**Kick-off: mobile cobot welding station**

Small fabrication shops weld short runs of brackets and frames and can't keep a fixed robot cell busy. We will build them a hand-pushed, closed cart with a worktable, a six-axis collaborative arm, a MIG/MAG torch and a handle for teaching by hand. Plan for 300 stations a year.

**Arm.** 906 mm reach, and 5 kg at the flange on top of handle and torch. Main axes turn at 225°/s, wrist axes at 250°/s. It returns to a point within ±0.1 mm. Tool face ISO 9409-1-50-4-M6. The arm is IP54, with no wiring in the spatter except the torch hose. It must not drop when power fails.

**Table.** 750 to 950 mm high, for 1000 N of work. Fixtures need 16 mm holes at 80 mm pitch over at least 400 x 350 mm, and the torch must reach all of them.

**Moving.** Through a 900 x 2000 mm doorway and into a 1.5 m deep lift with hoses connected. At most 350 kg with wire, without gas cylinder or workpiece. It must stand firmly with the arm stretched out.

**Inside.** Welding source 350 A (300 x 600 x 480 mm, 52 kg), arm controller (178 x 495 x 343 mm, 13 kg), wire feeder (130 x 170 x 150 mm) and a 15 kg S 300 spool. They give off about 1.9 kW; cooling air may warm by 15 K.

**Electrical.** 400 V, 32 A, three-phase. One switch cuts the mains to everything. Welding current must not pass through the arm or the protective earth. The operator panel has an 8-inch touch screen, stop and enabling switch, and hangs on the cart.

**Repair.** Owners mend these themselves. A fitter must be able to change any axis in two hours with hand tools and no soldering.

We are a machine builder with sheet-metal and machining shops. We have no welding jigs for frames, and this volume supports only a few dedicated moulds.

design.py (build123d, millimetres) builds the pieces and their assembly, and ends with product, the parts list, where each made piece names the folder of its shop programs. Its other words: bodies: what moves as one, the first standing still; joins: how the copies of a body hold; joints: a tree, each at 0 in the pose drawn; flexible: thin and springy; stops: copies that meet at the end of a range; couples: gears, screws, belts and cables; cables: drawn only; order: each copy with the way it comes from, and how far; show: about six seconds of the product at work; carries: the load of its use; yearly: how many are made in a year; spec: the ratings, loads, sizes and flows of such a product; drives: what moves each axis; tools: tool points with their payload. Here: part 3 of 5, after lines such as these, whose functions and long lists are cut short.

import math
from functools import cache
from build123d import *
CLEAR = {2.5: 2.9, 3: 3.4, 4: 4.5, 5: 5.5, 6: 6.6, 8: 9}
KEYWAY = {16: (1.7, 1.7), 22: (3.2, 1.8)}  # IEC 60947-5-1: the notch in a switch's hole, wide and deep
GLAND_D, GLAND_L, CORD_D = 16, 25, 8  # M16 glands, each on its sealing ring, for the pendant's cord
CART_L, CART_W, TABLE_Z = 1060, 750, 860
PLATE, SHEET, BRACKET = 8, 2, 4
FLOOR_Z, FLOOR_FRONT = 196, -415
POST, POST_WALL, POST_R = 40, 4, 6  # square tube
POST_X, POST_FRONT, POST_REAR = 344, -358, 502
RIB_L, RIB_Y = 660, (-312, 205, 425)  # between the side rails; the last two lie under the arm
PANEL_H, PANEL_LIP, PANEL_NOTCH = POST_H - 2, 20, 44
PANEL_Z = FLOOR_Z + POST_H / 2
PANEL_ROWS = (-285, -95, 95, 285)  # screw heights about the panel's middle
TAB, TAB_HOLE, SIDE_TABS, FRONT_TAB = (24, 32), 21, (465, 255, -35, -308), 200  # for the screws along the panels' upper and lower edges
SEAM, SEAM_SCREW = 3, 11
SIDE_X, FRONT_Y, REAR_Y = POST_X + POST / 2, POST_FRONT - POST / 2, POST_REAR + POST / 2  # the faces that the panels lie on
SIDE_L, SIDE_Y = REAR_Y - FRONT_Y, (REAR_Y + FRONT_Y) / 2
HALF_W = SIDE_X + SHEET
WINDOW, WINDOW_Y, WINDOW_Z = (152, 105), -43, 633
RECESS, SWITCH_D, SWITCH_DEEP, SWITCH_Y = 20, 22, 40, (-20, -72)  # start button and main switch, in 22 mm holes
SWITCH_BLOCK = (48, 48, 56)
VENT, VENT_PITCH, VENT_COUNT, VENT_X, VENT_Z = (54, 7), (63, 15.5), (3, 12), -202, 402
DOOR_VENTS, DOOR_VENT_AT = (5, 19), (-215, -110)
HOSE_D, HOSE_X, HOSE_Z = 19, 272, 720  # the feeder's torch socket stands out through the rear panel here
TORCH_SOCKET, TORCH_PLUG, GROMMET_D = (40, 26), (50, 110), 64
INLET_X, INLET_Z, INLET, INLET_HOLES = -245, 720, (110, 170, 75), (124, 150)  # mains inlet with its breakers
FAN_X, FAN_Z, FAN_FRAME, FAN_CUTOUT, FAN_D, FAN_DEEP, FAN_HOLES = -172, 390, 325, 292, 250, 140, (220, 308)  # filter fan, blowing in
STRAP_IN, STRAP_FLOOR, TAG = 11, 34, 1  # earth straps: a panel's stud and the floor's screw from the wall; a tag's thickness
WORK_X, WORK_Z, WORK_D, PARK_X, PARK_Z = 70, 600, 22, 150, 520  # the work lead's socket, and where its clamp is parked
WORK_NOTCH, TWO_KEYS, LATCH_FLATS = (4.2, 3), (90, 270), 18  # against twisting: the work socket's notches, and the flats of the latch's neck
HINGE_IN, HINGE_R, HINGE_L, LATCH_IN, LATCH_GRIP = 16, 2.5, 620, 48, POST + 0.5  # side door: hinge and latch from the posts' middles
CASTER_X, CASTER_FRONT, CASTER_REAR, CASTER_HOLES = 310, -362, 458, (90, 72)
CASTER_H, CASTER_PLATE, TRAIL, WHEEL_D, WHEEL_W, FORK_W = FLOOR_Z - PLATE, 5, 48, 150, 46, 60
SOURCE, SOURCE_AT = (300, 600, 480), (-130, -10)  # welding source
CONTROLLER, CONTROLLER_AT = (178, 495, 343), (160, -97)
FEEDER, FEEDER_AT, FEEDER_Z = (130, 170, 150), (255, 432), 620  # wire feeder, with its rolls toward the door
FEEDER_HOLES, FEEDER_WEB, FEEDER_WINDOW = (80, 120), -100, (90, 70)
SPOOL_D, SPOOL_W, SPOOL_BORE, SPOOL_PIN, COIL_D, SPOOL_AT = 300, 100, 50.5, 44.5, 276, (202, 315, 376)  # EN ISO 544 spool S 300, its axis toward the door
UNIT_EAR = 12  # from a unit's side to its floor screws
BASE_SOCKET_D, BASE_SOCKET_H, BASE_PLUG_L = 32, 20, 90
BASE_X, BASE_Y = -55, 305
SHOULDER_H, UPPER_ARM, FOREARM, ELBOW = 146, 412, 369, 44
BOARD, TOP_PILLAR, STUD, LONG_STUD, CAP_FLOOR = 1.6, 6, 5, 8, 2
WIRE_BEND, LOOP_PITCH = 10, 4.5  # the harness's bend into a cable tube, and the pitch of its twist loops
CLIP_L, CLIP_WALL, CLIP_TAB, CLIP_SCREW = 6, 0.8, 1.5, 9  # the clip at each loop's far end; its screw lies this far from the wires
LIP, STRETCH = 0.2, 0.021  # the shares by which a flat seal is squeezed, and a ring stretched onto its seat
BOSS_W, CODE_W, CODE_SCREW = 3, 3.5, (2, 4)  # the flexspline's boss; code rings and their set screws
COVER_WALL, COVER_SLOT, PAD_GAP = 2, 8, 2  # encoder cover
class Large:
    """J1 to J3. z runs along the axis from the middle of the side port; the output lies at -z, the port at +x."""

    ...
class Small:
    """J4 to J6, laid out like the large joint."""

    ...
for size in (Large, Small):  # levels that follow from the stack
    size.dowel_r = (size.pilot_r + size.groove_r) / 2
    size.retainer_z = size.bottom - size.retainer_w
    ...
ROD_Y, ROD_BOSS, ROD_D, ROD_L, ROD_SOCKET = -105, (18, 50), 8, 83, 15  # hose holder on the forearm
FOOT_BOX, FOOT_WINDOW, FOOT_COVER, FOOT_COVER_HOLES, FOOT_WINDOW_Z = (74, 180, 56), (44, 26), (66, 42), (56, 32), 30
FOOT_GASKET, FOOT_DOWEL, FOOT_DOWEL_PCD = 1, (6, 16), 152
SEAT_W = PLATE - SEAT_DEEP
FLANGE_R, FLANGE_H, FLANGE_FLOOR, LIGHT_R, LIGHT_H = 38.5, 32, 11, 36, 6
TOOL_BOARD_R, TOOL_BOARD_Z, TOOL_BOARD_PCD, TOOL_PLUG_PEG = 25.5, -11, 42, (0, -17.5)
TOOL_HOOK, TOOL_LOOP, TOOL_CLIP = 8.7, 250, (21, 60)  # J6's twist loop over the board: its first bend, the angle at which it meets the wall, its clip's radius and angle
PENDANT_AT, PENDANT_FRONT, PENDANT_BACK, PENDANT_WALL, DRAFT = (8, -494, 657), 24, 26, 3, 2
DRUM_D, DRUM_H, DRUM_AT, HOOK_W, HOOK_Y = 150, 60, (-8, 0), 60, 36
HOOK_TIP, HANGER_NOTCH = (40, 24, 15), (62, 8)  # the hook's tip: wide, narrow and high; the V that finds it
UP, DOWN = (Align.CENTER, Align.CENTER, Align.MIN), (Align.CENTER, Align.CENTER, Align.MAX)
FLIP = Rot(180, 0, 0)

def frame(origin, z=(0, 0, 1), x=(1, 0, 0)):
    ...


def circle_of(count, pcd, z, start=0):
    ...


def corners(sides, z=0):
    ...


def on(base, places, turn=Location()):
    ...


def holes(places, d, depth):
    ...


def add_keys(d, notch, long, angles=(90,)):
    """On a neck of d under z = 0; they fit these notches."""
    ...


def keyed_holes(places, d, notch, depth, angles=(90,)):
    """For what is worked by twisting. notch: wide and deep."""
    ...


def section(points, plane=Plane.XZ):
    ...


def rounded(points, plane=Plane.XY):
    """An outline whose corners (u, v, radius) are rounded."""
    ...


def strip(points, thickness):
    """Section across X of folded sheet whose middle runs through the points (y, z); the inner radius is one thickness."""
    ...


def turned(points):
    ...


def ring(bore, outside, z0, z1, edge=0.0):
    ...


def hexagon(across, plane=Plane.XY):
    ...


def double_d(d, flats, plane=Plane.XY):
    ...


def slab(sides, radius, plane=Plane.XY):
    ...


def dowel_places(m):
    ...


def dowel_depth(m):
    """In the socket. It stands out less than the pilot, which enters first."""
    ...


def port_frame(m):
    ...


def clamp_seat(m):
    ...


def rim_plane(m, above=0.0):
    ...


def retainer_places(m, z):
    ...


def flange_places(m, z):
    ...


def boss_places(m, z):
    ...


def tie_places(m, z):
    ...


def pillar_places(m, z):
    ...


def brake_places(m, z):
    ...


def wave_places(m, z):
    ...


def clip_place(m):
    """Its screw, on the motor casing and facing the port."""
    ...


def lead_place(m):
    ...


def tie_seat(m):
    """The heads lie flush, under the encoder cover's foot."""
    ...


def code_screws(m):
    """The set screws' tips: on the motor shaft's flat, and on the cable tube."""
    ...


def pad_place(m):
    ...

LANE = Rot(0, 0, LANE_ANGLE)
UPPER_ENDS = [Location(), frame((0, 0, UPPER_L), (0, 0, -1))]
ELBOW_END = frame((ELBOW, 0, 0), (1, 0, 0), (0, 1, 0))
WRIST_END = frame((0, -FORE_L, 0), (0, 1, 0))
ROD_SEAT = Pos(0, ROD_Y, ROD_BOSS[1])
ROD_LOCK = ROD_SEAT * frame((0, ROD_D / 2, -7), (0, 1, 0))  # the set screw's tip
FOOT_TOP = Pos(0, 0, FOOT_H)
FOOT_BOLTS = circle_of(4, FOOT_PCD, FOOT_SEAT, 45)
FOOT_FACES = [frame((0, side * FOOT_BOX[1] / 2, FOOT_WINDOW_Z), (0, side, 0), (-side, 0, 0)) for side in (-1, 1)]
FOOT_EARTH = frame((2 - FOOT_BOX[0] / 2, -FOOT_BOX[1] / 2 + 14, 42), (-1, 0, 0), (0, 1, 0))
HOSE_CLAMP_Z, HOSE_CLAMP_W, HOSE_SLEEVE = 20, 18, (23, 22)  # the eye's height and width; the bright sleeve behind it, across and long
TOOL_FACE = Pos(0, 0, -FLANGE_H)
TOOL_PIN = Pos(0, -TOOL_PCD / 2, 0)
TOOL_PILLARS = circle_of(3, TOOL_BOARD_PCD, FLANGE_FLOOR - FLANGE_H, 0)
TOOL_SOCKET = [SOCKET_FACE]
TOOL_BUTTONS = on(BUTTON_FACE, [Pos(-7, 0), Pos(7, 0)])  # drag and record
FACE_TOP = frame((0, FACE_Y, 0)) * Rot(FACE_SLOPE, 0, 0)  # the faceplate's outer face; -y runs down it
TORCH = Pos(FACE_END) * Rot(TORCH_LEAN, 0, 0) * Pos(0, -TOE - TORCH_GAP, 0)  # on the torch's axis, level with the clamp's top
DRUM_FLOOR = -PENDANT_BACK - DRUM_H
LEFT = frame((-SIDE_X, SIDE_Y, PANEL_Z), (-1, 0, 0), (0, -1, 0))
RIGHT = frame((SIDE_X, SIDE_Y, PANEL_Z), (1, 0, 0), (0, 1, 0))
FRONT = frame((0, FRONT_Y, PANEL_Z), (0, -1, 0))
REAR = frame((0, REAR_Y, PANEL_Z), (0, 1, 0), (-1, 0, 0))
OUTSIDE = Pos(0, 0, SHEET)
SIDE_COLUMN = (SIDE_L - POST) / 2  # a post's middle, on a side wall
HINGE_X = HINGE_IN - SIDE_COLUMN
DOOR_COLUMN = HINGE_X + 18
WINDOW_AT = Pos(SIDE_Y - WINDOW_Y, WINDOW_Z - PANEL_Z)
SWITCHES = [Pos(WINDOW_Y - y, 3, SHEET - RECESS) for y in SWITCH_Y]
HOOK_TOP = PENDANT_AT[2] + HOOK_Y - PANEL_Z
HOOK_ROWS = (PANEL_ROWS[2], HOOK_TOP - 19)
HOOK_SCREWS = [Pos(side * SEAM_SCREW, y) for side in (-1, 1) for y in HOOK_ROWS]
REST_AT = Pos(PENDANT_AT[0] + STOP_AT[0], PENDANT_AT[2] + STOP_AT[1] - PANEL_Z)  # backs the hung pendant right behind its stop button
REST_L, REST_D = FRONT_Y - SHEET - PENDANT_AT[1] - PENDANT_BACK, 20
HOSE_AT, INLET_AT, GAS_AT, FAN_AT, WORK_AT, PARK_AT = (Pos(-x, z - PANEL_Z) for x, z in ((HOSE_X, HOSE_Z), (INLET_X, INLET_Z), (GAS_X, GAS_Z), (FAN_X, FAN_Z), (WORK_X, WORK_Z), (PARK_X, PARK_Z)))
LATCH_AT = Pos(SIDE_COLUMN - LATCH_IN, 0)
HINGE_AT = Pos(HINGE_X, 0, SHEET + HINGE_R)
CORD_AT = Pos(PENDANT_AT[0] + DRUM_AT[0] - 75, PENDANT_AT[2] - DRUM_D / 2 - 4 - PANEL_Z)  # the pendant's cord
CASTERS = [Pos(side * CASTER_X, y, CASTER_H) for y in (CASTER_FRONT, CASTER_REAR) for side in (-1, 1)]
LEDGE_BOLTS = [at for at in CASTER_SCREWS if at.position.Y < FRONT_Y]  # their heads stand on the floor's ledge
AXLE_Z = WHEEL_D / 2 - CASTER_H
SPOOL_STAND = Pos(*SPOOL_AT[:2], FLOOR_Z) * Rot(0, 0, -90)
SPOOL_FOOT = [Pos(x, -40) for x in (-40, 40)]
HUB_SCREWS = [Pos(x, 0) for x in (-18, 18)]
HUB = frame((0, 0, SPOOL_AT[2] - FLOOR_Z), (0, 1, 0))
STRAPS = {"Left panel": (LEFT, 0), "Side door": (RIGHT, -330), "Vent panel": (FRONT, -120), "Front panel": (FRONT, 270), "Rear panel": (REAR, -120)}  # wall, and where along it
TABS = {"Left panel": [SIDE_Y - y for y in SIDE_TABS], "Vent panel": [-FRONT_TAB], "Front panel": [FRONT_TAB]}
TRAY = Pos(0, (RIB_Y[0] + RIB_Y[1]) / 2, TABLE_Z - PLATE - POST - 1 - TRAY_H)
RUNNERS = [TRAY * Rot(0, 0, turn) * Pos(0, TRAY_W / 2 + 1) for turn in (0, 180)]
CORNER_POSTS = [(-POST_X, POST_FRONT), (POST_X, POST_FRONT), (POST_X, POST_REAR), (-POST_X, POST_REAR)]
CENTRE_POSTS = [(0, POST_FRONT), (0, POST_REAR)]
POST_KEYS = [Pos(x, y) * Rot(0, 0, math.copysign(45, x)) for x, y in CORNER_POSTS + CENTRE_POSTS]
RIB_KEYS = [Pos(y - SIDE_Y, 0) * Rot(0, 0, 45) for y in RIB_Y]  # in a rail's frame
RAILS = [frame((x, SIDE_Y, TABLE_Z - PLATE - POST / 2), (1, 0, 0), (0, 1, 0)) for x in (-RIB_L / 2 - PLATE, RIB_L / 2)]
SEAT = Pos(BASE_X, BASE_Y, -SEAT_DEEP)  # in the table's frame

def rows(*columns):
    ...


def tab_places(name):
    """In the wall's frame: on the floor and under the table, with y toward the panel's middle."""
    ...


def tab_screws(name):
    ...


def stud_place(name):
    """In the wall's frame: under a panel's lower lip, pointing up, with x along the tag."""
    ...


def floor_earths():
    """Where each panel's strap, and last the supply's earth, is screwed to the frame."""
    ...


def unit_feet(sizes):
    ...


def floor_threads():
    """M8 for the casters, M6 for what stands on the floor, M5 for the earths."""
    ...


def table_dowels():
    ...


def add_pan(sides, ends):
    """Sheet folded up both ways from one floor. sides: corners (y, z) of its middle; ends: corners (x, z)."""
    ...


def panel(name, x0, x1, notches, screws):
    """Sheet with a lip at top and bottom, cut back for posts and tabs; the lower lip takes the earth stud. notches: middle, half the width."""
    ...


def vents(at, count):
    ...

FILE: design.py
@cache
def make_left_panel():
    with BuildPart() as sheet:
        add(panel("Left panel", -SIDE_L / 2, SIDE_L / 2, [(side * SIDE_L / 2, PANEL_NOTCH + 12) for side in (-1, 1)], []))
        extrude(slab(WINDOW, 3, Plane(WINDOW_AT)), SHEET, mode=Mode.SUBTRACT)
    return sheet.part


@cache
def make_vent_panel():
    with BuildPart() as sheet:
        add(panel("Vent panel", -HALF_W, -SEAM / 2, [(-HALF_W, PANEL_NOTCH + SHEET), (0, PANEL_NOTCH / 2 + 2)], rows(-POST_X, -SEAM_SCREW) + HOOK_SCREWS[1:2]))
        extrude(vents((VENT_X, VENT_Z - PANEL_Z), VENT_COUNT), SHEET, mode=Mode.SUBTRACT)
        holes([OUTSIDE * CORD_AT], GLAND_D + 0.2, SHEET)
    return sheet.part


@cache
def make_front_panel():
    with BuildPart() as sheet:
        add(panel("Front panel", SEAM / 2, HALF_W, [(0, PANEL_NOTCH / 2 + 2), (HALF_W, PANEL_NOTCH + SHEET)], rows(SEAM_SCREW, POST_X) + HOOK_SCREWS[3:]))
        holes([OUTSIDE * REST_AT], CLEAR[6], SHEET)
    return sheet.part


REAR_COLUMNS = (-POST_X, -SEAM_SCREW, POST_X)
INLET_SCREWS = on(INLET_AT, corners(INLET_HOLES)) + on(FAN_AT, corners(FAN_HOLES))


@cache
def make_rear_panel():
    with BuildPart() as sheet:
        add(panel("Rear panel", -HALF_W, HALF_W, [(-HALF_W, PANEL_NOTCH + SHEET), (0, PANEL_NOTCH / 2 + 2), (HALF_W, PANEL_NOTCH + SHEET)], rows(*REAR_COLUMNS)))
        extrude(slab((FAN_CUTOUT, FAN_CUTOUT), 2, Plane(FAN_AT)), SHEET, mode=Mode.SUBTRACT)
        extrude(slab((INLET[0] + 1, INLET[1] + 1), 5, Plane(INLET_AT)), SHEET, mode=Mode.SUBTRACT)
        for at, d in ((HOSE_AT, GROMMET_D), (GAS_AT, 12.2), (PARK_AT, CLEAR[6])):
            holes([OUTSIDE * at], d, SHEET)
        keyed_holes([OUTSIDE * WORK_AT], WORK_D + 0.3, WORK_NOTCH, SHEET, TWO_KEYS)
        holes(on(OUTSIDE, INLET_SCREWS), CLEAR[4], SHEET)
    return sheet.part


@cache
def make_side_door():
    """The whole right wall: behind it lie spool, feeder and spatter tray. The cooling air leaves by its vents"""
    with BuildPart() as sheet:
        add(panel("Side door", HINGE_X + 1.5, SIDE_L / 2, [(HINGE_X, PANEL_NOTCH / 4 + 2), (SIDE_L / 2, PANEL_NOTCH + 2)], rows(DOOR_COLUMN)))
        extrude(vents(DOOR_VENT_AT, DOOR_VENTS), SHEET, mode=Mode.SUBTRACT)
        extrude(double_d(20.2, LATCH_FLATS + 0.2, Plane(LATCH_AT)), SHEET, mode=Mode.SUBTRACT)
    return sheet.part


def knuckles(first):
    """Every other one of the hinge's eleven knuckles, along y."""
    return [frame((0, (k - 5) * HINGE_L / 11, 0), (0, 1, 0)) for k in range(first, 11, 2)]


@cache
def make_hinge_leaf():
    knuckle, post = HINGE_L / 11 - 0.4, -SHEET - HINGE_R
    with BuildPart() as leaf:
        with Locations((-HINGE_R - 0.2, 0, post)):
            Box(30, HINGE_L, SHEET, align=(Align.MAX, Align.CENTER, Align.MIN))
        with Locations(*knuckles(0)):
            Cylinder(HINGE_R, knuckle)
            with Locations((-1.5, 0, 0)):
                Box(2, -post, knuckle, align=(Align.MAX, Align.MIN, Align.CENTER))
        Cylinder(1.4, HINGE_L - 1, rotation=(90, 0, 0))
        holes(on(Pos(-HINGE_X, 0, -HINGE_R), rows(-SIDE_COLUMN)), CLEAR[4] + 0.5, SHEET)
    return leaf.part


@cache
def make_hinge_flap():
    knuckle = HINGE_L / 11 - 0.4
    with BuildPart() as flap:
        with Locations((HINGE_R + 0.2, 0, -HINGE_R)):
            Box(28, HINGE_L, SHEET, align=(Align.MIN, Align.CENTER, Align.MIN))
        with Locations(*knuckles(1)):
            Cylinder(HINGE_R, knuckle)
            with Locations((0, HINGE_R - SHEET, 0)):
                Box(4, SHEET, knuckle, align=(Align.MIN, Align.MIN, Align.CENTER))
            Cylinder(1.45, knuckle, mode=Mode.SUBTRACT)
        holes(on(Pos(-HINGE_X, 0, SHEET - HINGE_R), rows(DOOR_COLUMN)), CLEAR[4], SHEET)
    return flap.part


@cache
def make_latch_body():
    """Quarter-turn lock for a 20 mm hole with two flats."""
    with BuildPart() as body:
        revolve(section([(5.05, 0.1 - LATCH_GRIP), (8.5, 0.1 - LATCH_GRIP), (8.5, -14), (10, -14), (10, SHEET), (14, SHEET), (14, SHEET + 4, 1), (5.05, SHEET + 4)]), Axis.Z)
        with Locations(*[(0, side * (LATCH_FLATS / 2 + 1), SHEET) for side in (-1, 1)]):
            Box(20, 2, 15 + SHEET, align=DOWN, mode=Mode.SUBTRACT)
    return body.part


@cache
def make_latch_spindle():
    with BuildPart() as spindle:
        revolve(section([(0, -LATCH_GRIP), (5, -LATCH_GRIP), (5, SHEET + 4.1), (9, SHEET + 4.1), (9, SHEET + 6, 1), (0, SHEET + 6)]), Axis.Z)
        extrude(slab((7, 2), 0.5, Plane.XY.offset(SHEET + 6)), -16, mode=Mode.SUBTRACT)  # for the key
        with Locations((0, 0, -LATCH_GRIP)):
            Box(7, 7, 3.8, align=DOWN)
        holes([Pos(0, 0, -LATCH_GRIP - 3.8) * FLIP], 4, 11)
    return spindle.part


@cache
def make_latch_tongue():
    """On the spindle's square, 45 long; the post's round corner leads it in."""
    with BuildPart() as tongue:
        with BuildSketch():
            with Locations((18, 0)):
                SlotOverall(54, 18)
            Rectangle(7.1, 7.1, mode=Mode.SUBTRACT)
        extrude(amount=-4)
    return tongue.part


SWITCH_HALF = [(WINDOW[1] / 2 + 24, -SHEET / 2), (WINDOW[1] / 2 + 4, -SHEET / 2), (WINDOW[1] / 2 + 4, SHEET / 2 - RECESS)]
SWITCH_FOLD = SWITCH_HALF + [(-y, z) for y, z in SWITCH_HALF[::-1]]
SWITCH_ENDS = [(side * (WINDOW[0] / 2 + 4), z) for side, z in ((-1, -0.5), (-1, SHEET / 2 - RECESS), (1, SHEET / 2 - RECESS), (1, -0.5))]


@cache
def make_switch_box():
    with BuildPart() as box:
        add_pan(SWITCH_FOLD, SWITCH_ENDS)
        holes(SWITCHES[:1], SWITCH_D + 0.3, SHEET)
        keyed_holes(SWITCHES[1:], SWITCH_D + 0.3, KEYWAY[SWITCH_D], SHEET, TWO_KEYS)
    return box.part


@cache
def make_switch_block():
    """The main switch's four poles; its ring nut draws it onto the knob's neck, and its lug stands in the hole's second notch"""
    with BuildPart() as block:
        extrude(slab(SWITCH_BLOCK, 4), SWITCH_BLOCK[2])
        add_keys(SWITCH_D, KEYWAY[SWITCH_D], SHEET - 0.2)
        holes([Pos(0, 0, -SHEET) * FLIP], SWITCH_D, 20 + SHEET)
    return block.part


@cache
def make_switch_plate():
    with BuildPart() as plate:
        extrude(slab((110, 52), 4, Plane(Pos((SWITCHES[0].position + SWITCHES[1].position) / 2))), SHEET)
        holes([OUTSIDE * SWITCHES[0]], SWITCH_D + 0.3, SHEET)
        keyed_holes([OUTSIDE * SWITCHES[1]], SWITCH_D + 0.3, KEYWAY[SWITCH_D], SHEET)
    return plate.part


HOOK_REACH = FRONT_Y - SHEET - (PENDANT_AT[1] - DRUM_FLOOR)
HOOK_FOLD = [(HOOK_TOP - 88, HOOK_REACH), (HOOK_TOP - 88, SHEET / 2), (HOOK_TOP - SHEET / 2, SHEET / 2), (HOOK_TOP - SHEET / 2, HOOK_REACH + 1.5 * SHEET), (HOOK_TOP + HOOK_TIP[2], HOOK_REACH + 1.5 * SHEET)]


@cache
def make_pendant_hook():
    """Its arm and tip narrow, so that the pendant finds it by feel"""
    wide, narrow, high = HOOK_TIP
    with BuildPart() as hook:
        extrude(strip(HOOK_FOLD, SHEET), HOOK_W / 2, both=True)
        for side in (-1, 1):
            arm = [(HOOK_W / 2, 8), (wide / 2, HOOK_REACH - 8), (wide / 2, HOOK_REACH + 8), (HOOK_W / 2, HOOK_REACH + 8)]
            tip = [(wide / 2, HOOK_TOP + 4), (narrow / 2, HOOK_TOP + high), (wide / 2, HOOK_TOP + high)]
            extrude(section([(side * x, z) for x, z in arm], Plane.XZ.offset(-HOOK_TOP)), high + 1, both=True, mode=Mode.SUBTRACT)
            extrude(section([(side * x, y) for x, y in tip], Plane.XY.offset(HOOK_REACH)), 8, both=True, mode=Mode.SUBTRACT)
        holes(on(OUTSIDE, HOOK_SCREWS), CLEAR[4] + 0.5, SHEET)
    return hook.part


@cache
def make_rest():
    """Insulating stand-off with an M6 stud."""
    return turned([(0, -10), (3, -10, 0.6), (3, 0), (REST_D / 2, 0), (REST_D / 2, REST_L, 1.5), (0, REST_L)])


FEEDER_FOLD = [(FEEDER_WEB, TABLE_Z - PLATE - FEEDER_Z), (FEEDER_WEB, -BRACKET / 2), (FEEDER[0] / 2 - 5, -BRACKET / 2)]
ACROSS = Rot(0, 0, 90)  # from the feeder's frame into its bracket's
FEEDER_PORTS = {"current": (-24, 45, 30), "control": (10, 45, 16), "gas": (32, 62, 8)}  # y, z and diameter, behind the bracket's window


@cache
def make_feeder_bracket():  # hangs from the table, notched over the rear rib
    with BuildPart() as bracket:
        extrude(strip(FEEDER_FOLD, BRACKET), FEEDER_HOLES[1] / 2 + 8, both=True)
        with Locations((FEEDER_AT[1] - RIB_Y[-1], *FEEDER_FOLD[0])):
            Box(POST + 1, 2 * BRACKET, POST + 0.5, align=DOWN, mode=Mode.SUBTRACT)
        extrude(slab(FEEDER_WINDOW, 10, Plane.XZ.offset(-FEEDER_WEB) * Pos(0, 50)), BRACKET, both=True, mode=Mode.SUBTRACT)
        holes(on(ACROSS, corners(FEEDER_HOLES)), CLEAR[6] + 0.4, BRACKET)
    return bracket.part

SPOOL_FOLD = [(-58, BRACKET / 2), (-BRACKET / 2, BRACKET / 2), (-BRACKET / 2, SPOOL_AT[2] - FLOOR_Z + 45)]


@cache
def make_spool_bracket():
    with BuildPart() as bracket:
        extrude(strip(SPOOL_FOLD, BRACKET), 60, both=True)
        holes(on(Pos(0, 0, BRACKET), SPOOL_FOOT), CLEAR[6] + 0.4, BRACKET)
        holes(on(HUB, HUB_SCREWS), CLEAR[8], BRACKET)
    return bracket.part


# ---------------------------------------------------------------- Casters (origin on the plate, on the swivel's axis)
def add_caster_plate():
    extrude(slab((CASTER_HOLES[0] + 24, CASTER_HOLES[1] + 24), 8), -CASTER_PLATE)
    holes(corners(CASTER_HOLES), CLEAR[8], CASTER_PLATE)


def add_fork(legs, trail):
    """Two legs and the axle bolt between them."""
    for side in (-1, 1):
        extrude(rounded(legs, Plane.YZ.offset(side * (FORK_W / 2 - 2))), 2, both=True)
    axle = Plane((0, -trail, AXLE_Z), z_dir=(1, 0, 0))
    with Locations(axle):
        Cylinder(6, FORK_W)
    for side in (-1, 1):
        extrude(hexagon(19, axle.offset(side * FORK_W / 2)), side * 7)


@cache
def make_swivel_plate():
    with BuildPart() as plate:
        add_caster_plate()
        revolve(section([(0, -CASTER_PLATE), (37, -CASTER_PLATE), (37, -13, 3), (8, -13), (8, -24.2), (13, -24.2), (13, -29, 1.5), (0, -29)]), Axis.Z)
    return plate.part


@cache
def make_swivel_fork():
    legs = [(34, -20, 0), (30, -48, 20), (-TRAIL + 10, AXLE_Z - 15, 14), (-TRAIL - 17, AXLE_Z - 15, 14), (-TRAIL - 14, -58, 10), (-100, -46, 6), (-100, -28, 6), (-72, -20, 0)]
    with BuildPart() as fork:
        revolve(section([(0, -13.1), (37, -13.1, 3), (37, -24), (0, -24)]), Axis.Z)
        with Locations((0, -19, -22)):
            Box(FORK_W - 1, 104, 4)
        add_fork(legs, TRAIL)
        extrude(strip([(-60, -20), (-112, -15), (-128, -17), (-156, -40), (-176, -37)], 3), 25, both=True)  # brake pedal
        extrude(strip([(-90, -30), (-112, -34), (-130, -56), (-146, -56)], 3), FORK_W / 2 - 3, both=True)  # brake shoe
        holes([Pos(0, 0, -13)], 16.2, 11)
    return fork.part


@cache
def make_rigid_fork():
    with BuildPart() as fork:
        add_caster_plate()
        add_fork([(28, -2, 0), (17, AXLE_Z - 17, 15), (-17, AXLE_Z - 17, 15), (-28, -2, 0)], 0)
    return fork.part


@cache
def make_wheel():
    r, w, hub = WHEEL_D / 2, WHEEL_W / 2, FORK_W / 2 - 4.2
    half = [(6.05, hub, 0), (14, hub, 0), (16, w - 2, 0), (r - 16, w - 2, 2), (r - 13, w, 2), (r, w, 11)]
    with BuildPart() as wheel:
        revolve(rounded([(x, -y, c) for x, y, c in half] + half[::-1], Plane.XZ), Axis.Z)
    return wheel.part


# ---------------------------------------------------------------- Units in the cabinet
def add_cabinet(sizes):
    """A case on two mounting rails. It draws air through the louvres in its back, and blows it out at the front."""
    extrude(slab(sizes, 6), sizes[2])
    with Locations(*[(0, side * (sizes[1] - 100) / 2) for side in (-1, 1)]):
        Box(sizes[0] + 4 * UNIT_EAR, 40, BRACKET, align=UP)
    holes(on(Pos(0, 0, BRACKET), unit_feet(sizes)), CLEAR[6] + 0.4, BRACKET)
    with Locations(*[(0, side * sizes[1] / 2, 70 + 20 * k) for side in (-1, 1) for k in range(8)]):
        Box(sizes[0] - 60, 8, 8, mode=Mode.SUBTRACT)


def add_sockets(sockets, y, side):
    """(x, z, diameter) on the face at y."""
    for x, z, d in sockets:
        with Locations(frame((x, y, z), (0, side, 0))):
            Cylinder(d / 2, 8, align=UP)


SOURCE_SOCKETS = {"mains": (-110, 420, 30), "feeder": (10, 420, 20), "work": (60, 420, 34), "torch": (120, 420, 34), "arc enable": (80, 365, 16), "bus": (120, 365, 18)}
CONTROLLER_SOCKETS = {"arm": (-60, 300, 32), "start": (-18, 300, 14), "mains": (12, 300, 20), "pendant": (45, 300, 16), "bus": (-60, 245, 18), "arc enable": (-20, 245, 16), "earth monitor": (20, 245, 14)}


@cache
def make_welding_source():
    with BuildPart() as source:
        add_cabinet(SOURCE)
        add_sockets(SOURCE_SOCKETS.values(), SOURCE[1] / 2, 1)
        add_sockets([(-80, 350, 30), (80, 350, 30)], -SOURCE[1] / 2, -1)
        with Locations((0, -SOURCE[1] / 2, 420)):
            Box(200, 4, 50, mode=Mode.SUBTRACT)
    return source.part


@cache
def make_controller():
    with BuildPart() as controller:
        add_cabinet(CONTROLLER)
        add_sockets(CONTROLLER_SOCKETS.values(), CONTROLLER[1] / 2, 1)
    return controller.part


FEEDER_LINE = (HOSE_X - FEEDER_AT[0], HOSE_Z - FEEDER_Z)  # x and z of the wire, from inlet to torch socket
PLUG_THREAD = (33, 2, 12)  # the torch socket's: diameter, pitch, length


@cache
def make_wire_feeder():
    d, long = TORCH_SOCKET
    with BuildPart() as feeder:
        extrude(slab(FEEDER, 5), FEEDER[2])
        with Locations(frame((FEEDER_LINE[0], FEEDER[1] / 2, FEEDER_LINE[1]), (0, 1, 0))):
            Cylinder(d / 2, long - PLUG_THREAD[2], align=UP)
            Cylinder(PLUG_THREAD[0] / 2, long, align=UP)
        add_sockets([(*FEEDER_LINE, 16)], -FEEDER[1] / 2, -1)
        for y, z, d in FEEDER_PORTS.values():
            with Locations(frame((-FEEDER[0] / 2, y, z), (-1, 0, 0), (0, 1, 0))):
                Cylinder(d / 2, 8, align=UP)
        extrude(slab((115, 100), 6, Plane.YZ.offset(FEEDER[0] / 2) * Pos(-18, 88)), 3)  # the lid over the rolls
        holes(on(Location(), corners(FEEDER_HOLES), FLIP), 6, 12)
    return feeder.part


@cache
def make_torch_plug():
    """Union nut and kink guard."""
    (d, long), (thread, _, deep) = TORCH_PLUG, PLUG_THREAD
    return turned([(thread / 2, 0, 0.5), (d / 2, 0, 1), (d / 2, 26, 1), (d / 2 - 4, 26), (d / 2 - 4, 55), (HOSE_D / 2 + 3, long), (0, long), (0, deep + 1), (thread / 2, deep + 1)])


HUB_BOSS, HUB_FLANGE, HUB_THREAD, HUB_AXLE = 15, 20, 48, 20
HUB_END = HUB_FLANGE + SPOOL_W + 14


@cache
def make_spool_hub():
    """The axle, with the brake's nut at its end."""
    with BuildPart() as hub:
        revolve(section([(0, 0), (30, 0), (30, HUB_BOSS), (HUB_AXLE / 2, HUB_BOSS), (HUB_AXLE / 2, HUB_END), (17, HUB_END), (17, HUB_END + 8, 1), (0, HUB_END + 8)]), Axis.Z)
        holes(on(Location(), HUB_SCREWS, FLIP), 8, 14)
    return hub.part


@cache
def make_spool_sleeve():
    """Turns on the axle against its brake, and takes the spool along by a pin."""
    bore, seat, end = HUB_AXLE / 2 + 0.1, SPOOL_BORE / 2 - 0.25, HUB_FLANGE + SPOOL_W - 2
    with BuildPart() as sleeve:
        revolve(section([(bore, HUB_BOSS), (55, HUB_BOSS), (55, HUB_FLANGE), (seat, HUB_FLANGE), (seat, end, 0.5), (HUB_THREAD / 2, end), (HUB_THREAD / 2, HUB_END, 1), (bore, HUB_END)]), Axis.Z)
        with Locations((SPOOL_PIN, 0, HUB_FLANGE)):
            Cylinder(4.75, 12, align=UP)
    return sleeve.part


@cache
def make_spool():
    r, core = SPOOL_D / 2, COIL_D / 2
    with BuildPart() as spool:
        revolve(section([(SPOOL_BORE / 2, 0, 1), (r, 0, 1), (r, 5), (core, 5), (core, SPOOL_W - 5), (r, SPOOL_W - 5), (r, SPOOL_W, 1), (SPOOL_BORE / 2, SPOOL_W, 1)]), Axis.Z)
        holes([Pos(SPOOL_PIN, 0) * FLIP], 10, 20)
    return spool.part


@cache
def make_mains_inlet():
    """The five pins lie in a well below; the breakers, under a clear flap, above."""
    well = Pos(0, -40, BRACKET)
    with BuildPart() as inlet:
        extrude(slab((INLET_HOLES[0] + 16, INLET[1] + 20), 6), BRACKET)
        extrude(slab(INLET, 5), -INLET[2])
        extrude(slab((INLET[0] - 6, 70), 4, Plane(Pos(0, 42, BRACKET))), 10, taper=10)
        holes([well], 58, 46)
        with Locations(well * Pos(0, 0, -46)), PolarLocations(15, 5):
            Cylinder(3, 36, align=UP)
        holes(corners(INLET_HOLES, BRACKET), CLEAR[4], BRACKET)
    return inlet.part


@cache
def make_fan():
    """Frame and louvred lid outside; the filter's box, the fan and its guard lie behind z = 0. The mat isn't drawn"""
    box, bore, back = FAN_CUTOUT - 1, FAN_D / 2 - 3, -FAN_DEEP
    with BuildPart() as fan:
        extrude(slab((FAN_FRAME, FAN_FRAME), 6), BRACKET)
        extrude(slab((box, box), 4), 14)
        extrude(slab((box, box), 2), -34)
        Cylinder(FAN_D / 2, FAN_DEEP, align=DOWN)
        extrude(slab((box - 6, box - 6), 2, Plane.XY.offset(11)), -42, mode=Mode.SUBTRACT)
        holes([Location()], 2 * bore, FAN_DEEP)
        with Locations((0, 0, 12)), GridLocations(box / 2 - 4, 12, 2, 23):
            Box(box / 2 - 12, 8, 6, mode=Mode.SUBTRACT)
        revolve(section([(0, back), (46, back), (46, back + 70, 4), (0, back + 70)]), Axis.Z)
        for radius in range(52, int(bore) - 4, 9):
            add(ring(2 * radius, 2 * radius + 4, back, back + 2))
        with Locations(Pos(0, 0, back), Pos(0, 0, back) * Rot(0, 0, 90)):
            Box(2 * bore + 2, 6, 4, align=UP)
        holes(corners(FAN_HOLES, BRACKET), CLEAR[4], BRACKET)
    return fan.part


@cache
def make_gas_nipple():
    with BuildPart() as nipple:
        revolve(section([(0, -22), (4, -22), (4, -10), (6, -10), (6, 14, 1), (0, 14)]), Axis.Z)
        extrude(hexagon(17), 5)
        Hole(2.5)
    return nipple.part


@cache
def make_grommet():
    """Keeps the live torch socket off the panel."""
    bore, groove = TORCH_SOCKET[0] / 2 + 0.5, GROMMET_D / 2
    return turned([(bore, -3), (groove + 1.5, -3, 1), (groove + 1.5, 0), (groove, 0), (groove, SHEET), (groove + 4, SHEET), (groove + 4, SHEET + 3, 1), (bore, SHEET + 3)])


@cache
def make_base_socket():
    """Feed-through for power and bus, under the foot."""
    r = BASE_SOCKET_D / 2
    return turned([(0, -30), (r, -30, 1), (r, 0), (r + 4, 0), (r + 4, 3), (r - 2, 3), (r - 2, BASE_SOCKET_H, 1), (0, BASE_SOCKET_H)])


@cache
def make_base_plug():
    r = BASE_SOCKET_D / 2
    return turned([(r, -16, 0.5), (r + 4, -16, 1), (r + 4, -42, 1), (r, -42), (r, 18 - BASE_PLUG_L), (10, -BASE_PLUG_L), (0, -BASE_PLUG_L), (0, -31), (r, -31)])


WORK_DEEP, WORK_PLUG_L, JAWS_L = 36, 95, 170


def work_pin(play):
    """The 13 mm pin of a 35-50 welding connector, from its tip up."""
    pin, lug = 6.5 + play, 8 + play
    return [(0, -play), (pin, -play), (pin, 4 - play), (lug, 4 - play), (lug, 9 + play), (pin, 9 + play), (pin, 20)]


@cache
def make_work_socket():
    """Insulated from the panel, so that no welding current can reach the frame's earth. Two keys take the plug's twist: 200 N each at 5 Nm."""
    r = WORK_D / 2
    with BuildPart() as socket:
        revolve(section([(0, -WORK_DEEP), (r - 3, -WORK_DEEP), (r - 3, -16), (r, -16), (r, 0), (r + 6, 0), (r + 6, 20, 1.5), *work_pin(0.05)[::-1]]), Axis.Z)
        add_keys(WORK_D, WORK_NOTCH, SHEET - 0.1, TWO_KEYS)
    return socket.part


@cache
def make_work_plug():
    return turned([*work_pin(0), (15, 20, 1), (15, 62), (10, WORK_PLUG_L), (0, WORK_PLUG_L)])


@cache
def make_work_clamp():
    """Spring tongs, hanging by their jaws."""
    half = [(5, 16, 0), (15, 12, 4), (20, -22, 10), (15, -50, 6), (40, -JAWS_L, 3), (26, -JAWS_L, 3)]
    with BuildPart() as clamp:
        extrude(rounded([(-x, y, r) for x, y, r in half] + [(0, -62, 2)] + half[::-1] + [(0, 0, 0)]), 11, both=True)
        Hole(REST_D / 2)
    return clamp.part


TAG_END = (18, 0, 3)


@cache
def make_earth_tag():
    """Toothed ring terminal M5; its barrel points along x."""
    with BuildPart() as tag:
        with BuildSketch():
            Circle(5)
            Rectangle(10, 5, align=(Align.MIN, Align.CENTER))
        extrude(amount=TAG)
        with Locations(frame(TAG_END, (-1, 0, 0), (0, 1, 0))):
            Cylinder(2.8, 10, align=UP)
        holes([Pos(0, 0, TAG)], 5.3, TAG)
    return tag.part


# ---------------------------------------------------------------- Axes
SHOULDER_Z = TABLE_Z + SHOULDER_H
ELBOW_Z = SHOULDER_Z + UPPER_ARM
UPPER_X = BASE_X + Large.port - Large.mouth
FORE_X = UPPER_X + Large.mouth - ELBOW
WRIST = Small.port - Small.mouth
WRIST_X, WRIST_Y = FORE_X + WRIST, BASE_Y - FOREARM

# Name, size, the housing's frame, the housing's body, the output's body, range
AXES = [
    ("J1", Large, frame((BASE_X, BASE_Y, SHOULDER_Z)), "shoulder", "cart", (-360, 360)),
    ("J2", Large, frame((UPPER_X, BASE_Y, SHOULDER_Z), (1, 0, 0), (0, 0, 1)), "upper arm", "shoulder", (-360, 360)),
    ("J3", Large, frame((UPPER_X, BASE_Y, ELBOW_Z), (1, 0, 0), (0, 0, -1)), "upper arm", "forearm", (-78, 256)),
    ("J4", Small, frame((FORE_X, WRIST_Y, ELBOW_Z), (-1, 0, 0), (0, 1, 0)), "forearm", "wrist 1", (-210, 210)),
    ("J5", Small, frame((WRIST_X, WRIST_Y, ELBOW_Z), (0, 1, 0), (-1, 0, 0)), "wrist 1", "wrist 2", (-360, 360)),
    ("J6", Small, frame((WRIST_X, WRIST_Y - WRIST, ELBOW_Z), (0, 0, 1), (0, 1, 0)), "wrist 2", "tool", (-210, 210)),
]
J1, J2, J3, J4, J5, J6 = (axis[2] for axis in AXES)
FOOT = Pos(0, 0, TABLE_Z) * SEAT
UPPER = J2 * port_frame(Large)
FORE = Pos(FORE_X, BASE_Y, ELBOW_Z)
FLANGE = Pos(WRIST_X, WRIST_Y - WRIST, ELBOW_Z + Small.mouth)
HANDLE = FLANGE * TOOL_FACE
FACE = HANDLE * FACE_TOP
CLAMP = HANDLE * TORCH
PENDANT = frame(PENDANT_AT, (0, -1, 0))
COUPLINGS = [FOOT * FOOT_TOP, J1 * port_frame(Large), FORE * ELBOW_END, J5 * port_frame(Small), J6 * port_frame(Small), FLANGE]  # the socket on each joint's output
FOOT_LOOP = frame((BASE_X, BASE_Y, SHOULDER_Z + Large.web_z - Large.tube_x), (0, 1, 0), (0, 0, 1))  # J1's twist loop lies in the foot as in a joint's port
TOOL_ENTRY = TOOL_LOOP - math.degrees(math.atan2(TOOL_HOOK, WIRE_BEND))  # the way in which the harness leaves J6's tube
TUBE_ENTRIES = [FOOT_LOOP, J1, FORE * FLIP, J5, J6, FLANGE * Rot(0, 0, TOOL_ENTRY) * Rot(-90, 0, 0)]  # at each flange the harness lies side by side along this frame's -z
TORCH_PLUG_AT = frame((HOSE_X, FEEDER_AT[1] + FEEDER[1] / 2 + TORCH_SOCKET[1] - PLUG_THREAD[2], HOSE_Z), (0, 1, 0))
WORK_CLAMP_AT = REAR * PARK_AT * Pos(0, 0, REST_L - 20)

# ---------------------------------------------------------------- Copies, in the order in which they go in
# Screws and studs without a lock nut get medium thread locker, which also seals their holes; the torch's release screw stays dry.
# The harness comes as seven finished and tested sections. Each is plugged in and clipped at its port's end, and its other end, whose contacts pass the bore
# one after another, is drawn up the next cable tube with that axis at mid-travel. To take a joint off, these are unplugged under its cap and drawn back.
PLACES, BODIES, JOINS, ORDER = {}, {"cart": []}, [], []
ABOVE, BELOW = (0, 0, 1), (0, 0, -1)


def point(place, at=(0, 0, 0)):
    return [round(v, 3) for v in (place * Pos(at)).position]


def heading(place, way=ABOVE):
    return [round(v, 5) + 0.0 for v in (place * Pos(way)).position - place.position]


def put(steps, name, body, places, way=ABOVE, travel=40, along_with=False):
    """Sets copies of a piece on a body, and lists their steps; way is in the piece's own frame. Gives the copies' names."""
    names, ways = [], {}
    for place in places if isinstance(places, list) else [places]:
        PLACES.setdefault(name, []).append(place)
        names.append(f"{name}-{len(PLACES[name])}")
        ways.setdefault(tuple(heading(place, way)), []).append(names[-1])
    BODIES.setdefault(body, []).extend(names)
    if along_with:
        steps[-1]["put"] += names
    else:
        steps += [{"put": some, "from": list(side), "travel": travel} for side, some in ways.items()]
    return names


def join(kind, some, others):
    JOINS.extend([a, b, kind] for a in some for b in others)


def bring(steps, group, its_steps, way, travel):
    steps += [{"group": group, "steps": its_steps}, {"put": ["@" + group], "from": list(way), "travel": travel}]


def earthed(steps, name, body="cart"):
    """A panel with its own earth stud, and the strap's tag under a lock nut."""
    wall = STRAPS[name][0]
    stud, sheet = wall * stud_place(name), put(steps, name, body, wall)
    join("press", sheet, put(steps, "Earth stud", body, stud, BELOW, 15))
    put(steps, "Earth tag", body, stud * Pos(0, 0, SHEET), travel=15)
    put(steps, "Earth nut", body, stud * Pos(0, 0, SHEET + TAG), travel=15)
    return sheet


def add_tube_keys(steps, plate, places):
    """places: on the plate's face, with z toward the tube. Each is plug welded from the far side."""
    join("weld", plate, put(steps, "Tube key", "cart", on(Location(), places, Rot(90, 0, 0)), (0, 1, 0)))


def add_tabs(steps, plate, upper):
    join("weld", plate, put(steps, "Panel tab", "cart", [STRAPS[name][0] * at for name in TABS for at in tab_places(name)[upper::2]], (0, 1, 0)))


def build_cart():
    floor = put(ORDER, "Floor plate", "cart", Pos(0, 0, FLOOR_Z))
    add_tube_keys(ORDER, floor, on(Pos(0, 0, FLOOR_Z), POST_KEYS))
    add_tabs(ORDER, floor, False)
    posts = put(ORDER, "Corner post", "cart", [Pos(*at, PANEL_Z) * Rot(0, 0, 90 * k) for k, at in enumerate(CORNER_POSTS)])
    posts += put(ORDER, "Centre post", "cart", [Pos(*at, PANEL_Z) * Rot(0, 0, 180 * k) for k, at in enumerate(CENTRE_POSTS)])
    top, ladder, far_side = [], [], []
    table = put(top, "Table top", "cart", Pos(0, 0, TABLE_Z))
    add_tube_keys(top, table, on(Pos(0, 0, TABLE_Z - PLATE), POST_KEYS, FLIP))
    add_tabs(top, table, True)
    rails = put(ladder, "Rail", "cart", RAILS[0]) + put(far_side, "Rail", "cart", RAILS[1])
    add_tube_keys(ladder, rails[:1], on(RAILS[0] * Pos(0, 0, PLATE), RIB_KEYS))
    add_tube_keys(far_side, rails[1:], on(RAILS[1], RIB_KEYS, FLIP))
    ribs = put(ladder, "Rib", "cart", [frame((0, y, TABLE_Z - PLATE - POST / 2), (1, 0, 0), (0, 0, 1)) for y in RIB_Y])
    bring(ladder, "far rail", far_side, (1, 0, 0), 40)
    bring(top, "ribs and rails", ladder, BELOW, 60)
    hanger = put(top, "Feeder bracket", "cart", Pos(*FEEDER_AT, FEEDER_Z) * ACROSS.inverse(), BELOW, 60)
    runners = put(top, "Tray runner", "cart", RUNNERS, (0, 1, 0), 25)
    bring(ORDER, "ribbed top", top, ABOVE, 260)
    join("weld", posts, floor + table)  # MAG fillets
    join("weld", ribs + rails + hanger, table)
    join("weld", ribs, rails)
    for rail, ends in zip(rails, ((0, 3), (1, 2))):
        join("weld", [rail], [posts[k] for k in ends])
    for runner, rib in zip(runners, ribs[1::-1]):
        join("weld", [runner], [rib])
    for k, at in enumerate(CASTERS):
        swivels = k < 2
        put(ORDER, "Swivel plate" if swivels else "Rigid fork", "cart", at, BELOW)
        if swivels:
            put(ORDER, "Swivel fork", f"fork {k + 1}", at, along_with=True)
        put(ORDER, "Swivel wheel" if swivels else "Rigid wheel", f"wheel {k + 1}", at * Pos(0, -TRAIL * swivels, AXLE_Z) * Rot(0, 90, 0), along_with=True)
    under = Pos(0, 0, CASTER_H - CASTER_PLATE)
    put(ORDER, "Caster screw", "cart", on(under, floor_threads()[8], FLIP), travel=170)
    put(ORDER, "Caster bolt", "cart", on(Pos(0, 0, FLOOR_Z), LEDGE_BOLTS))
    put(ORDER, "Caster nut", "cart", on(under, LEDGE_BOLTS, FLIP), travel=170)
    join("glue", table, put(ORDER, "Foot dowel", "cart", on(Pos(0, 0, TABLE_Z - SEAT_W), table_dowels())))
    put(ORDER, "Base socket", "cart", FOOT)
    put(ORDER, "Base socket nut", "cart", FOOT * Pos(0, 0, -SEAT_W) * FLIP)
    put(ORDER, "Base plug", "cart", FOOT, BELOW)
    ORDER.append({"put": put([], "Welding source", "cart", Pos(*SOURCE_AT, FLOOR_Z)), "path": [[0, 0, TAB[1] + 5], [-460, 0, 0]]})
    ORDER.append({"put": put([], "Controller", "cart", Pos(*CONTROLLER_AT, FLOOR_Z)), "path": [[0, 20, 0], [460, 0, 0]]})
    for sizes, at in ((SOURCE, SOURCE_AT), (CONTROLLER, CONTROLLER_AT)):
        put(ORDER, "Floor screw", "cart", on(Pos(*at, FLOOR_Z + BRACKET), unit_feet(sizes)), travel=20)
    for at in floor_earths():
        put(ORDER, "Earth tag", "cart", at)
        put(ORDER, "Earth tag screw", "cart", at * Pos(0, 0, TAG))
    put(ORDER, "Wire feeder", "cart", Pos(*FEEDER_AT, FEEDER_Z), (0, 1, 0), 260)
    put(ORDER, "Floor screw", "cart", on(Pos(*FEEDER_AT, FEEDER_Z - BRACKET), corners(FEEDER_HOLES), FLIP), travel=20)
    holder, hub = [], SPOOL_STAND * HUB
    put(holder, "Spool bracket", "cart", SPOOL_STAND)
    put(holder, "Spool hub", "cart", hub)
    put(holder, "Spool sleeve", "spool", hub, along_with=True)
    put(holder, "Hub screw", "cart", on(hub * Pos(0, 0, -BRACKET), HUB_SCREWS, FLIP), travel=20)
    bring(ORDER, "spool holder", holder, heading(hub), 260)
    put(ORDER, "Floor screw", "cart", on(SPOOL_STAND * Pos(0, 0, BRACKET), SPOOL_FOOT), travel=20)
    put(ORDER, "Wire spool", "spool", hub * Pos(0, 0, HUB_FLANGE), travel=200)
    put(ORDER, "Spool nut", "spool", hub * Pos(0, 0, HUB_FLANGE + SPOOL_W), travel=80)
    put(ORDER, "Spatter tray", "tray", TRAY, (1, 0, 0), CART_W)


def add_rest(steps, at):
    rest = put(steps, "Rest", "cart", at * OUTSIDE)
    put(steps, "Rest nut", "cart", at * FLIP)
    return rest


def build_door():
    door, latch = [], RIGHT * LATCH_AT
    earthed(door, "Side door", "door")
    put(door, "Hinge flap", "door", RIGHT * HINGE_AT)
    put(door, "Hinge leaf", "cart", RIGHT * HINGE_AT, along_with=True)
    put(door, "Hinge screw", "door", on(RIGHT * OUTSIDE * OUTSIDE, rows(DOOR_COLUMN)), travel=20)
    put(door, "Lock nut", "door", on(RIGHT, rows(DOOR_COLUMN), FLIP))
    put(door, "Latch body", "door", latch, travel=70)
    put(door, "Latch spindle", "latch", latch, along_with=True)
    put(door, "Latch nut", "door", latch * FLIP, travel=60)
    bring(ORDER, "door", door, heading(RIGHT), 80)
    put(ORDER, "Panel screw", "cart", on(RIGHT * OUTSIDE, rows(-SIDE_COLUMN)), travel=20)
    put(ORDER, "Latch tongue", "latch", latch * Pos(0, 0, -LATCH_GRIP), BELOW, 8)
    put(ORDER, "Tongue screw", "latch", latch * Pos(0, 0, -LATCH_GRIP - 4) * FLIP, travel=12)


def build_walls():
    left, window = [], LEFT * WINDOW_AT
    join("weld", earthed(left, "Left panel"), put(left, "Switch box", "cart", window, BELOW))  # spot welds
    put(left, "Switch plate", "cart", window)
    put(left, "Start button", "cart", window * SWITCHES[0] * OUTSIDE, travel=60)
    put(left, "Main switch", "cart", window * SWITCHES[1] * OUTSIDE, travel=60)
    for name, at in zip(("Switch nut", "Switch block"), SWITCHES):
        put(left, name, "cart", window * at * Pos(0, 0, -SHEET) * FLIP, travel=50)
    bring(ORDER, "left wall", left, heading(LEFT), 100)
    vent, front, rear = [], [], []
    earthed(vent, "Vent panel")
    put(vent, "Gland", "cart", FRONT * OUTSIDE * CORD_AT)
    put(vent, "Gland nut", "cart", FRONT * CORD_AT * FLIP)
    earthed(front, "Front panel")
    add_rest(front, FRONT * REST_AT)
    for group, steps in (("vent wall", vent), ("front wall", front)):  # stood on the ledge behind the caster bolts' heads, and swung up
        ORDER.extend([{"group": group, "steps": steps}, {"put": ["@" + group], "turn": {"at": point(FRONT, (0, -PANEL_H / 2, SHEET)), "axis": [1, 0, 0], "angle": 20}, "path": [[0, 0, 10], [0, -80, 0]]}])
    join("snap", earthed(rear, "Rear panel"), put(rear, "Hose grommet", "cart", REAR * HOSE_AT))
    put(rear, "Mains inlet", "cart", REAR * OUTSIDE * INLET_AT, travel=90)
    put(rear, "Fan", "cart", REAR * OUTSIDE * FAN_AT, travel=FAN_DEEP + 10)
    put(rear, "Inlet screw", "cart", on(REAR * OUTSIDE * Pos(0, 0, BRACKET), INLET_SCREWS), travel=20)
    put(rear, "Lock nut", "cart", on(REAR, INLET_SCREWS, FLIP), travel=15)
    put(rear, "Gas nipple", "cart", REAR * OUTSIDE * GAS_AT)
    put(rear, "Nipple nut", "cart", REAR * GAS_AT * FLIP)
    put(rear, "Work socket", "cart", REAR * OUTSIDE * WORK_AT)
    put(rear, "Work plug", "cart", REAR * OUTSIDE * WORK_AT, along_with=True)
    put(rear, "Work socket nut", "cart", REAR * WORK_AT * FLIP)
    park = add_rest(rear, REAR * PARK_AT)
    bring(ORDER, "rear wall", rear, heading(REAR), FAN_DEEP + 10)
    seam = [Pos(side * SEAM_SCREW, y) for side in (-1, 1) for y in PANEL_ROWS if y not in HOOK_ROWS]
    for wall, screws in ((LEFT, tab_screws("Left panel")), (FRONT, rows(-POST_X, POST_X) + seam + tab_screws("Vent panel") + tab_screws("Front panel")), (REAR, rows(*REAR_COLUMNS))):
        put(ORDER, "Panel screw", "cart", on(wall * OUTSIDE, screws), travel=20)
    put(ORDER, "Pendant hook", "cart", FRONT * OUTSIDE)
    put(ORDER, "Panel screw", "cart", on(FRONT * OUTSIDE * OUTSIDE, HOOK_SCREWS), travel=20)
    put(ORDER, "Torch plug", "cart", TORCH_PLUG_AT)
    join("clamp", park, put(ORDER, "Work clamp", "cart", WORK_CLAMP_AT))


def build_motor(k):
    """A cartridge, built on the bench, where the shaft's ends are free to press against."""
    axis, m, at, body, _, _ = AXES[k]
    rotor, steps, casing = f"{axis} rotor", [], []
    fit = lambda steps, name, *rest, **words: put(steps, f"{m.name} {name}", *rest, **words)
    reach = m.shaft_top - m.nose_z

    def bearing(end, z):
        fit(steps, f"{end} bearing outer", body, at * Pos(0, 0, z), travel=reach)
        join("press", shaft, fit(steps, f"{end} bearing inner", rotor, at * Pos(0, 0, z), along_with=True))

    shaft = fit(steps, "motor shaft", rotor, at)
    bearing("front", m.front_z)
    shell = fit(casing, "motor casing", body, at)
    join("glue", shell, fit(casing, "stator", body, at))
    join("press", shell, fit(casing, "lead bush", body, at * lead_place(m), travel=15))
    bring(steps, f"{axis} casing", casing, heading(at), reach)
    join("glue", shaft, fit(steps, "rotor", rotor, at, travel=reach))
    if m is Small:
        join("glue", shaft, fit(steps, "rotor sleeve", rotor, at, travel=reach))
    fit(steps, "rear plate", body, at, travel=reach)
    bearing("rear", m.rear_z)
    join("press", shaft, fit(steps, "shaft seal", rotor, at * Pos(0, 0, m.nose_z), BELOW))
    fit(steps, "wave generator", rotor, at, BELOW)
    fit(steps, "wave screw", rotor, on(at, wave_places(m, m.casing_z - m.wave_w), FLIP))
    return steps


def build_joint(k):
    """One module on the bench: bearing and flange from below, then gear, motor, brake, encoders and board from above.
    Everything over the motor comes off again by screws."""
    axis, m, at, body, output, _ = AXES[k]
    out, rotor, steps = COUPLINGS[k] * Pos(0, 0, -m.mouth), f"{axis} rotor", []
    fit = lambda steps, name, *rest, **words: put(steps, f"{m.name} {name}", *rest, **words)
    reach = m.top - m.bottom
    join("glue", fit(steps, "housing", body, at), add_dowels(steps, m, body, at * port_frame(m)))
    bearing, flange, cover = [], [], []
    fit(bearing, "roller outer ring", body, at)
    join("press", fit(bearing, "roller inner ring", output, out, along_with=True), hub := fit(bearing, "hub", output, out))
    join("press", hub, fit(bearing, "cable guard", output, out * Pos(0, 0, m.hub_z) * FLIP))
    bring(steps, f"{axis} bearing", bearing, heading(at, BELOW), 40)
    fit(steps, "retainer", body, at, BELOW)
    fit(steps, "retainer screw", body, on(at, retainer_places(m, m.retainer_z), FLIP))
    disc = fit(flange, "output flange", output, out)
    join("press", disc, fit(flange, "face seal", output, out))
    join("press", disc, fit(flange, "flange guard", output, out * Pos(0, 0, m.web_z) * FLIP))
    bring(steps, f"{axis} output", flange, heading(at, BELOW), 40)
    fit(steps, "flange screw", output, on(out, flange_places(m, m.web_z), FLIP))  # class 12.9, crosswise, on degreased faces: M5 at 8.5 Nm, M4 at 4 Nm
    fit(steps, "flexspline", output, out, travel=reach)
    fit(steps, "flexspline screw", output, on(out, boss_places(m, m.boss_z + BOSS_W)), travel=reach)
    join("glue", hub, tube := fit(steps, "cable tube", output, out, travel=reach))
    fit(steps, "circular spline", body, at, travel=reach)
    bring(steps, f"{axis} motor", build_motor(k), heading(at), reach)
    fit(steps, "tie screw", body, on(at, tie_places(m, tie_seat(m))), travel=reach)
    steps.append({"put": fit([], "harness clip", body, at * clip_place(m)), "path": [heading(at, (6, 0, -m.hook_r)), heading(at, (50, 0, 0))]})  # through the port
    put(steps, "Clip screw", body, at * clip_place(m) * Pos(0, 0, CLIP_TAB), travel=50)
    fit(steps, "brake body", body, at, travel=60)
    fit(steps, "brake disc", rotor, at, along_with=True)  # its lining floats on the hub
    motor_screw, output_screw = on(at, code_screws(m), Pos(0, 0, CODE_SCREW[1]))
    fit(steps, "motor code ring", rotor, at)
    put(steps, "Code ring screw", rotor, motor_screw, travel=15)
    fit(steps, "encoder reader", body, at)
    fit(steps, "brake screw", body, on(at, brake_places(m, m.brake_seat)), travel=50)
    fit(steps, "output code ring", output, at)
    put(steps, "Code ring screw", output, output_screw, travel=15)
    lid = fit(cover, "encoder cover", body, at)
    join("glue", lid, fit(cover, "thermal pad", body, at * pad_place(m) * Pos(0, 0, m.cover_top + PAD_GAP / 2)))
    fit(cover, "tube bearing outer", body, at * Pos(0, 0, m.lid_z), BELOW)
    fit(cover, "tube bearing inner", output, at * Pos(0, 0, m.lid_z), along_with=True)
    bring(steps, f"{axis} cover", cover, heading(at), 60)
    fit(steps, "pillar", body, on(at, pillar_places(m, m.board_z - m.pillar)), travel=50)
    join("press", tube, fit(steps, "cable guard", output, out * Pos(0, 0, m.tube_top)))  # the guards are slit, and go round the harness once it is threaded
    fit(steps, "drive board", body, at * Pos(0, 0, m.board_z))
    put(steps, "Top pillar", body, on(at, pillar_places(m, m.board_z + BOARD)))
    return steps


def add_dowels(steps, m, body, coupling):
    return put(steps, f"{m.name} dowel", body, on(coupling, dowel_places(m), Pos(0, 0, -dowel_depth(m))))


def add_clamp(m, body, coupling, *links):
    halves = [coupling, coupling * Rot(0, 0, 180)]
    join("clamp", put(ORDER, f"{m.name} clamp half", body, halves, (0, 1, 0), m.clamp_r + 10), links)
    put(ORDER, f"{m.name} clamp screw", body, [half * clamp_seat(m) for half in halves], travel=m.clamp_r + 20)


def clamp_output(k, link):
    _, m, _, _, output, _ = AXES[k]
    add_clamp(m, output, COUPLINGS[k], link, f"{m.name} output flange-{k % 3 + 1}")

def build_arm():
    foot = []
    join("glue", put(foot, "Foot", "cart", FOOT), add_dowels(foot, Large, "cart", COUPLINGS[0]))
    for face in FOOT_FACES:
        cover = FOOT * face * Pos(0, 0, (1 - LIP) * FOOT_GASKET)
        put(foot, "Foot gasket", "cart", FOOT * face * Pos(0, 0, -LIP * FOOT_GASKET / 2))
        put(foot, "Foot cover", "cart", cover)
        put(foot, "Cover screw", "cart", on(cover, corners(FOOT_COVER_HOLES, SHEET)), travel=20)
    put(foot, "Foot earth screw", "cart", FOOT * FOOT_EARTH, travel=20)  # spare: the arm takes only 48 V, and its bare sole lies on the earthed table
    bring(ORDER, "foot", foot, ABOVE, 60)
    put(ORDER, "Foot screw", "cart", on(FOOT, FOOT_BOLTS), travel=70)
    for k, link in enumerate(("Foot-1", "Large housing-1")):
        bring(ORDER, AXES[k][0], build_joint(k), heading(COUPLINGS[k]), 40)
        clamp_output(k, link)
    put(ORDER, "Upper arm", "upper arm", UPPER)
    add_clamp(Large, "upper arm", UPPER, "Large housing-2", "Upper arm-1")
    bring(ORDER, "J3", build_joint(2), ABOVE, 40)
    add_clamp(Large, "upper arm", UPPER * UPPER_ENDS[1], "Large housing-3", "Upper arm-1")
    fore = []
    join("glue", put(fore, "Forearm", "forearm", FORE), add_dowels(fore, Large, "forearm", COUPLINGS[2]))
    bring(ORDER, "forearm", fore, (-1, 0, 0), 40)
    clamp_output(2, "Forearm-1")
    bring(ORDER, "J4", build_joint(3), (0, -1, 0), 40)
    add_clamp(Small, "forearm", FORE * WRIST_END, "Small housing-1", "Forearm-1")
    for k in (3, 4):
        bring(ORDER, AXES[k + 1][0], build_joint(k + 1), heading(COUPLINGS[k], BELOW), 40)
        clamp_output(k, f"Small housing-{k - 1}")
    flange = []
    body = put(flange, "Tool flange", "tool", FLANGE)
    join("glue", body, add_dowels(flange, Small, "tool", FLANGE))
    join("glue", body, put(flange, "Tool dowel", "tool", HANDLE * TOOL_PIN * Pos(0, 0, -5), BELOW))
    join("glue", body, put(flange, "Light ring", "tool", FLANGE))
    join("press", body, put(flange, "Handle cable seal", "tool", HANDLE * Pos(0, 0, FLANGE_FLOOR)))
    put(flange, "Tool socket", "tool", on(FLANGE, TOOL_SOCKET))
    put(flange, "Tool button", "tool", on(FLANGE, TOOL_BUTTONS))
    put(flange, "Tool pillar", "tool", on(FLANGE, TOOL_PILLARS))
    put(flange, "Tool board", "tool", FLANGE * Pos(0, 0, TOOL_BOARD_Z))
    put(flange, "Board screw", "tool", on(FLANGE, circle_of(3, TOOL_BOARD_PCD, TOOL_BOARD_Z + BOARD)))
    join("glue", body, put(flange, "Tool harness clip", "tool", FLANGE * Rot(0, 0, TOOL_CLIP[1])))
    bring(ORDER, "flange", flange, BELOW, 40)
    clamp_output(5, "Tool flange-1")
    for k, (_, m, at, body, _, _) in enumerate(AXES):  # closed once the harness is plugged in and tied down
        tie = put([], "Cable tie", body, at * LANE * Pos(m.tie_r, 0, m.board_z))
        ORDER.append({"put": tie, "in_place": "tied"})
        join("tie", tie, [f"{m.name} drive board-{k % 3 + 1}"])
        gasket = put(ORDER, f"{m.name} gasket", body, at * Location(rim_plane(m)), heading(Location(rim_plane(m)).inverse()), 90)
        join("glue", [f"{m.name} housing-{k % 3 + 1}"], gasket)
        put(ORDER, f"{m.name} cap", body, at, travel=90)
        put(ORDER, "Cap screw", body, on(at, pillar_places(m, m.cap_seat + CAP_FLOOR)), travel=20)
    put(ORDER, "Hose rod", "forearm", FORE * ROD_SEAT)
    put(ORDER, "Rod screw", "forearm", FORE * ROD_LOCK * Pos(0, 0, 5), travel=10)
    put(ORDER, "Hose clamp", "forearm", FORE * ROD_SEAT * Pos(0, 0, ROD_L))
    put(ORDER, "Hose sleeve", "forearm", FORE * ROD_SEAT * frame((0, HOSE_CLAMP_W / 2, ROD_L + HOSE_CLAMP_Z), (0, 1, 0)))
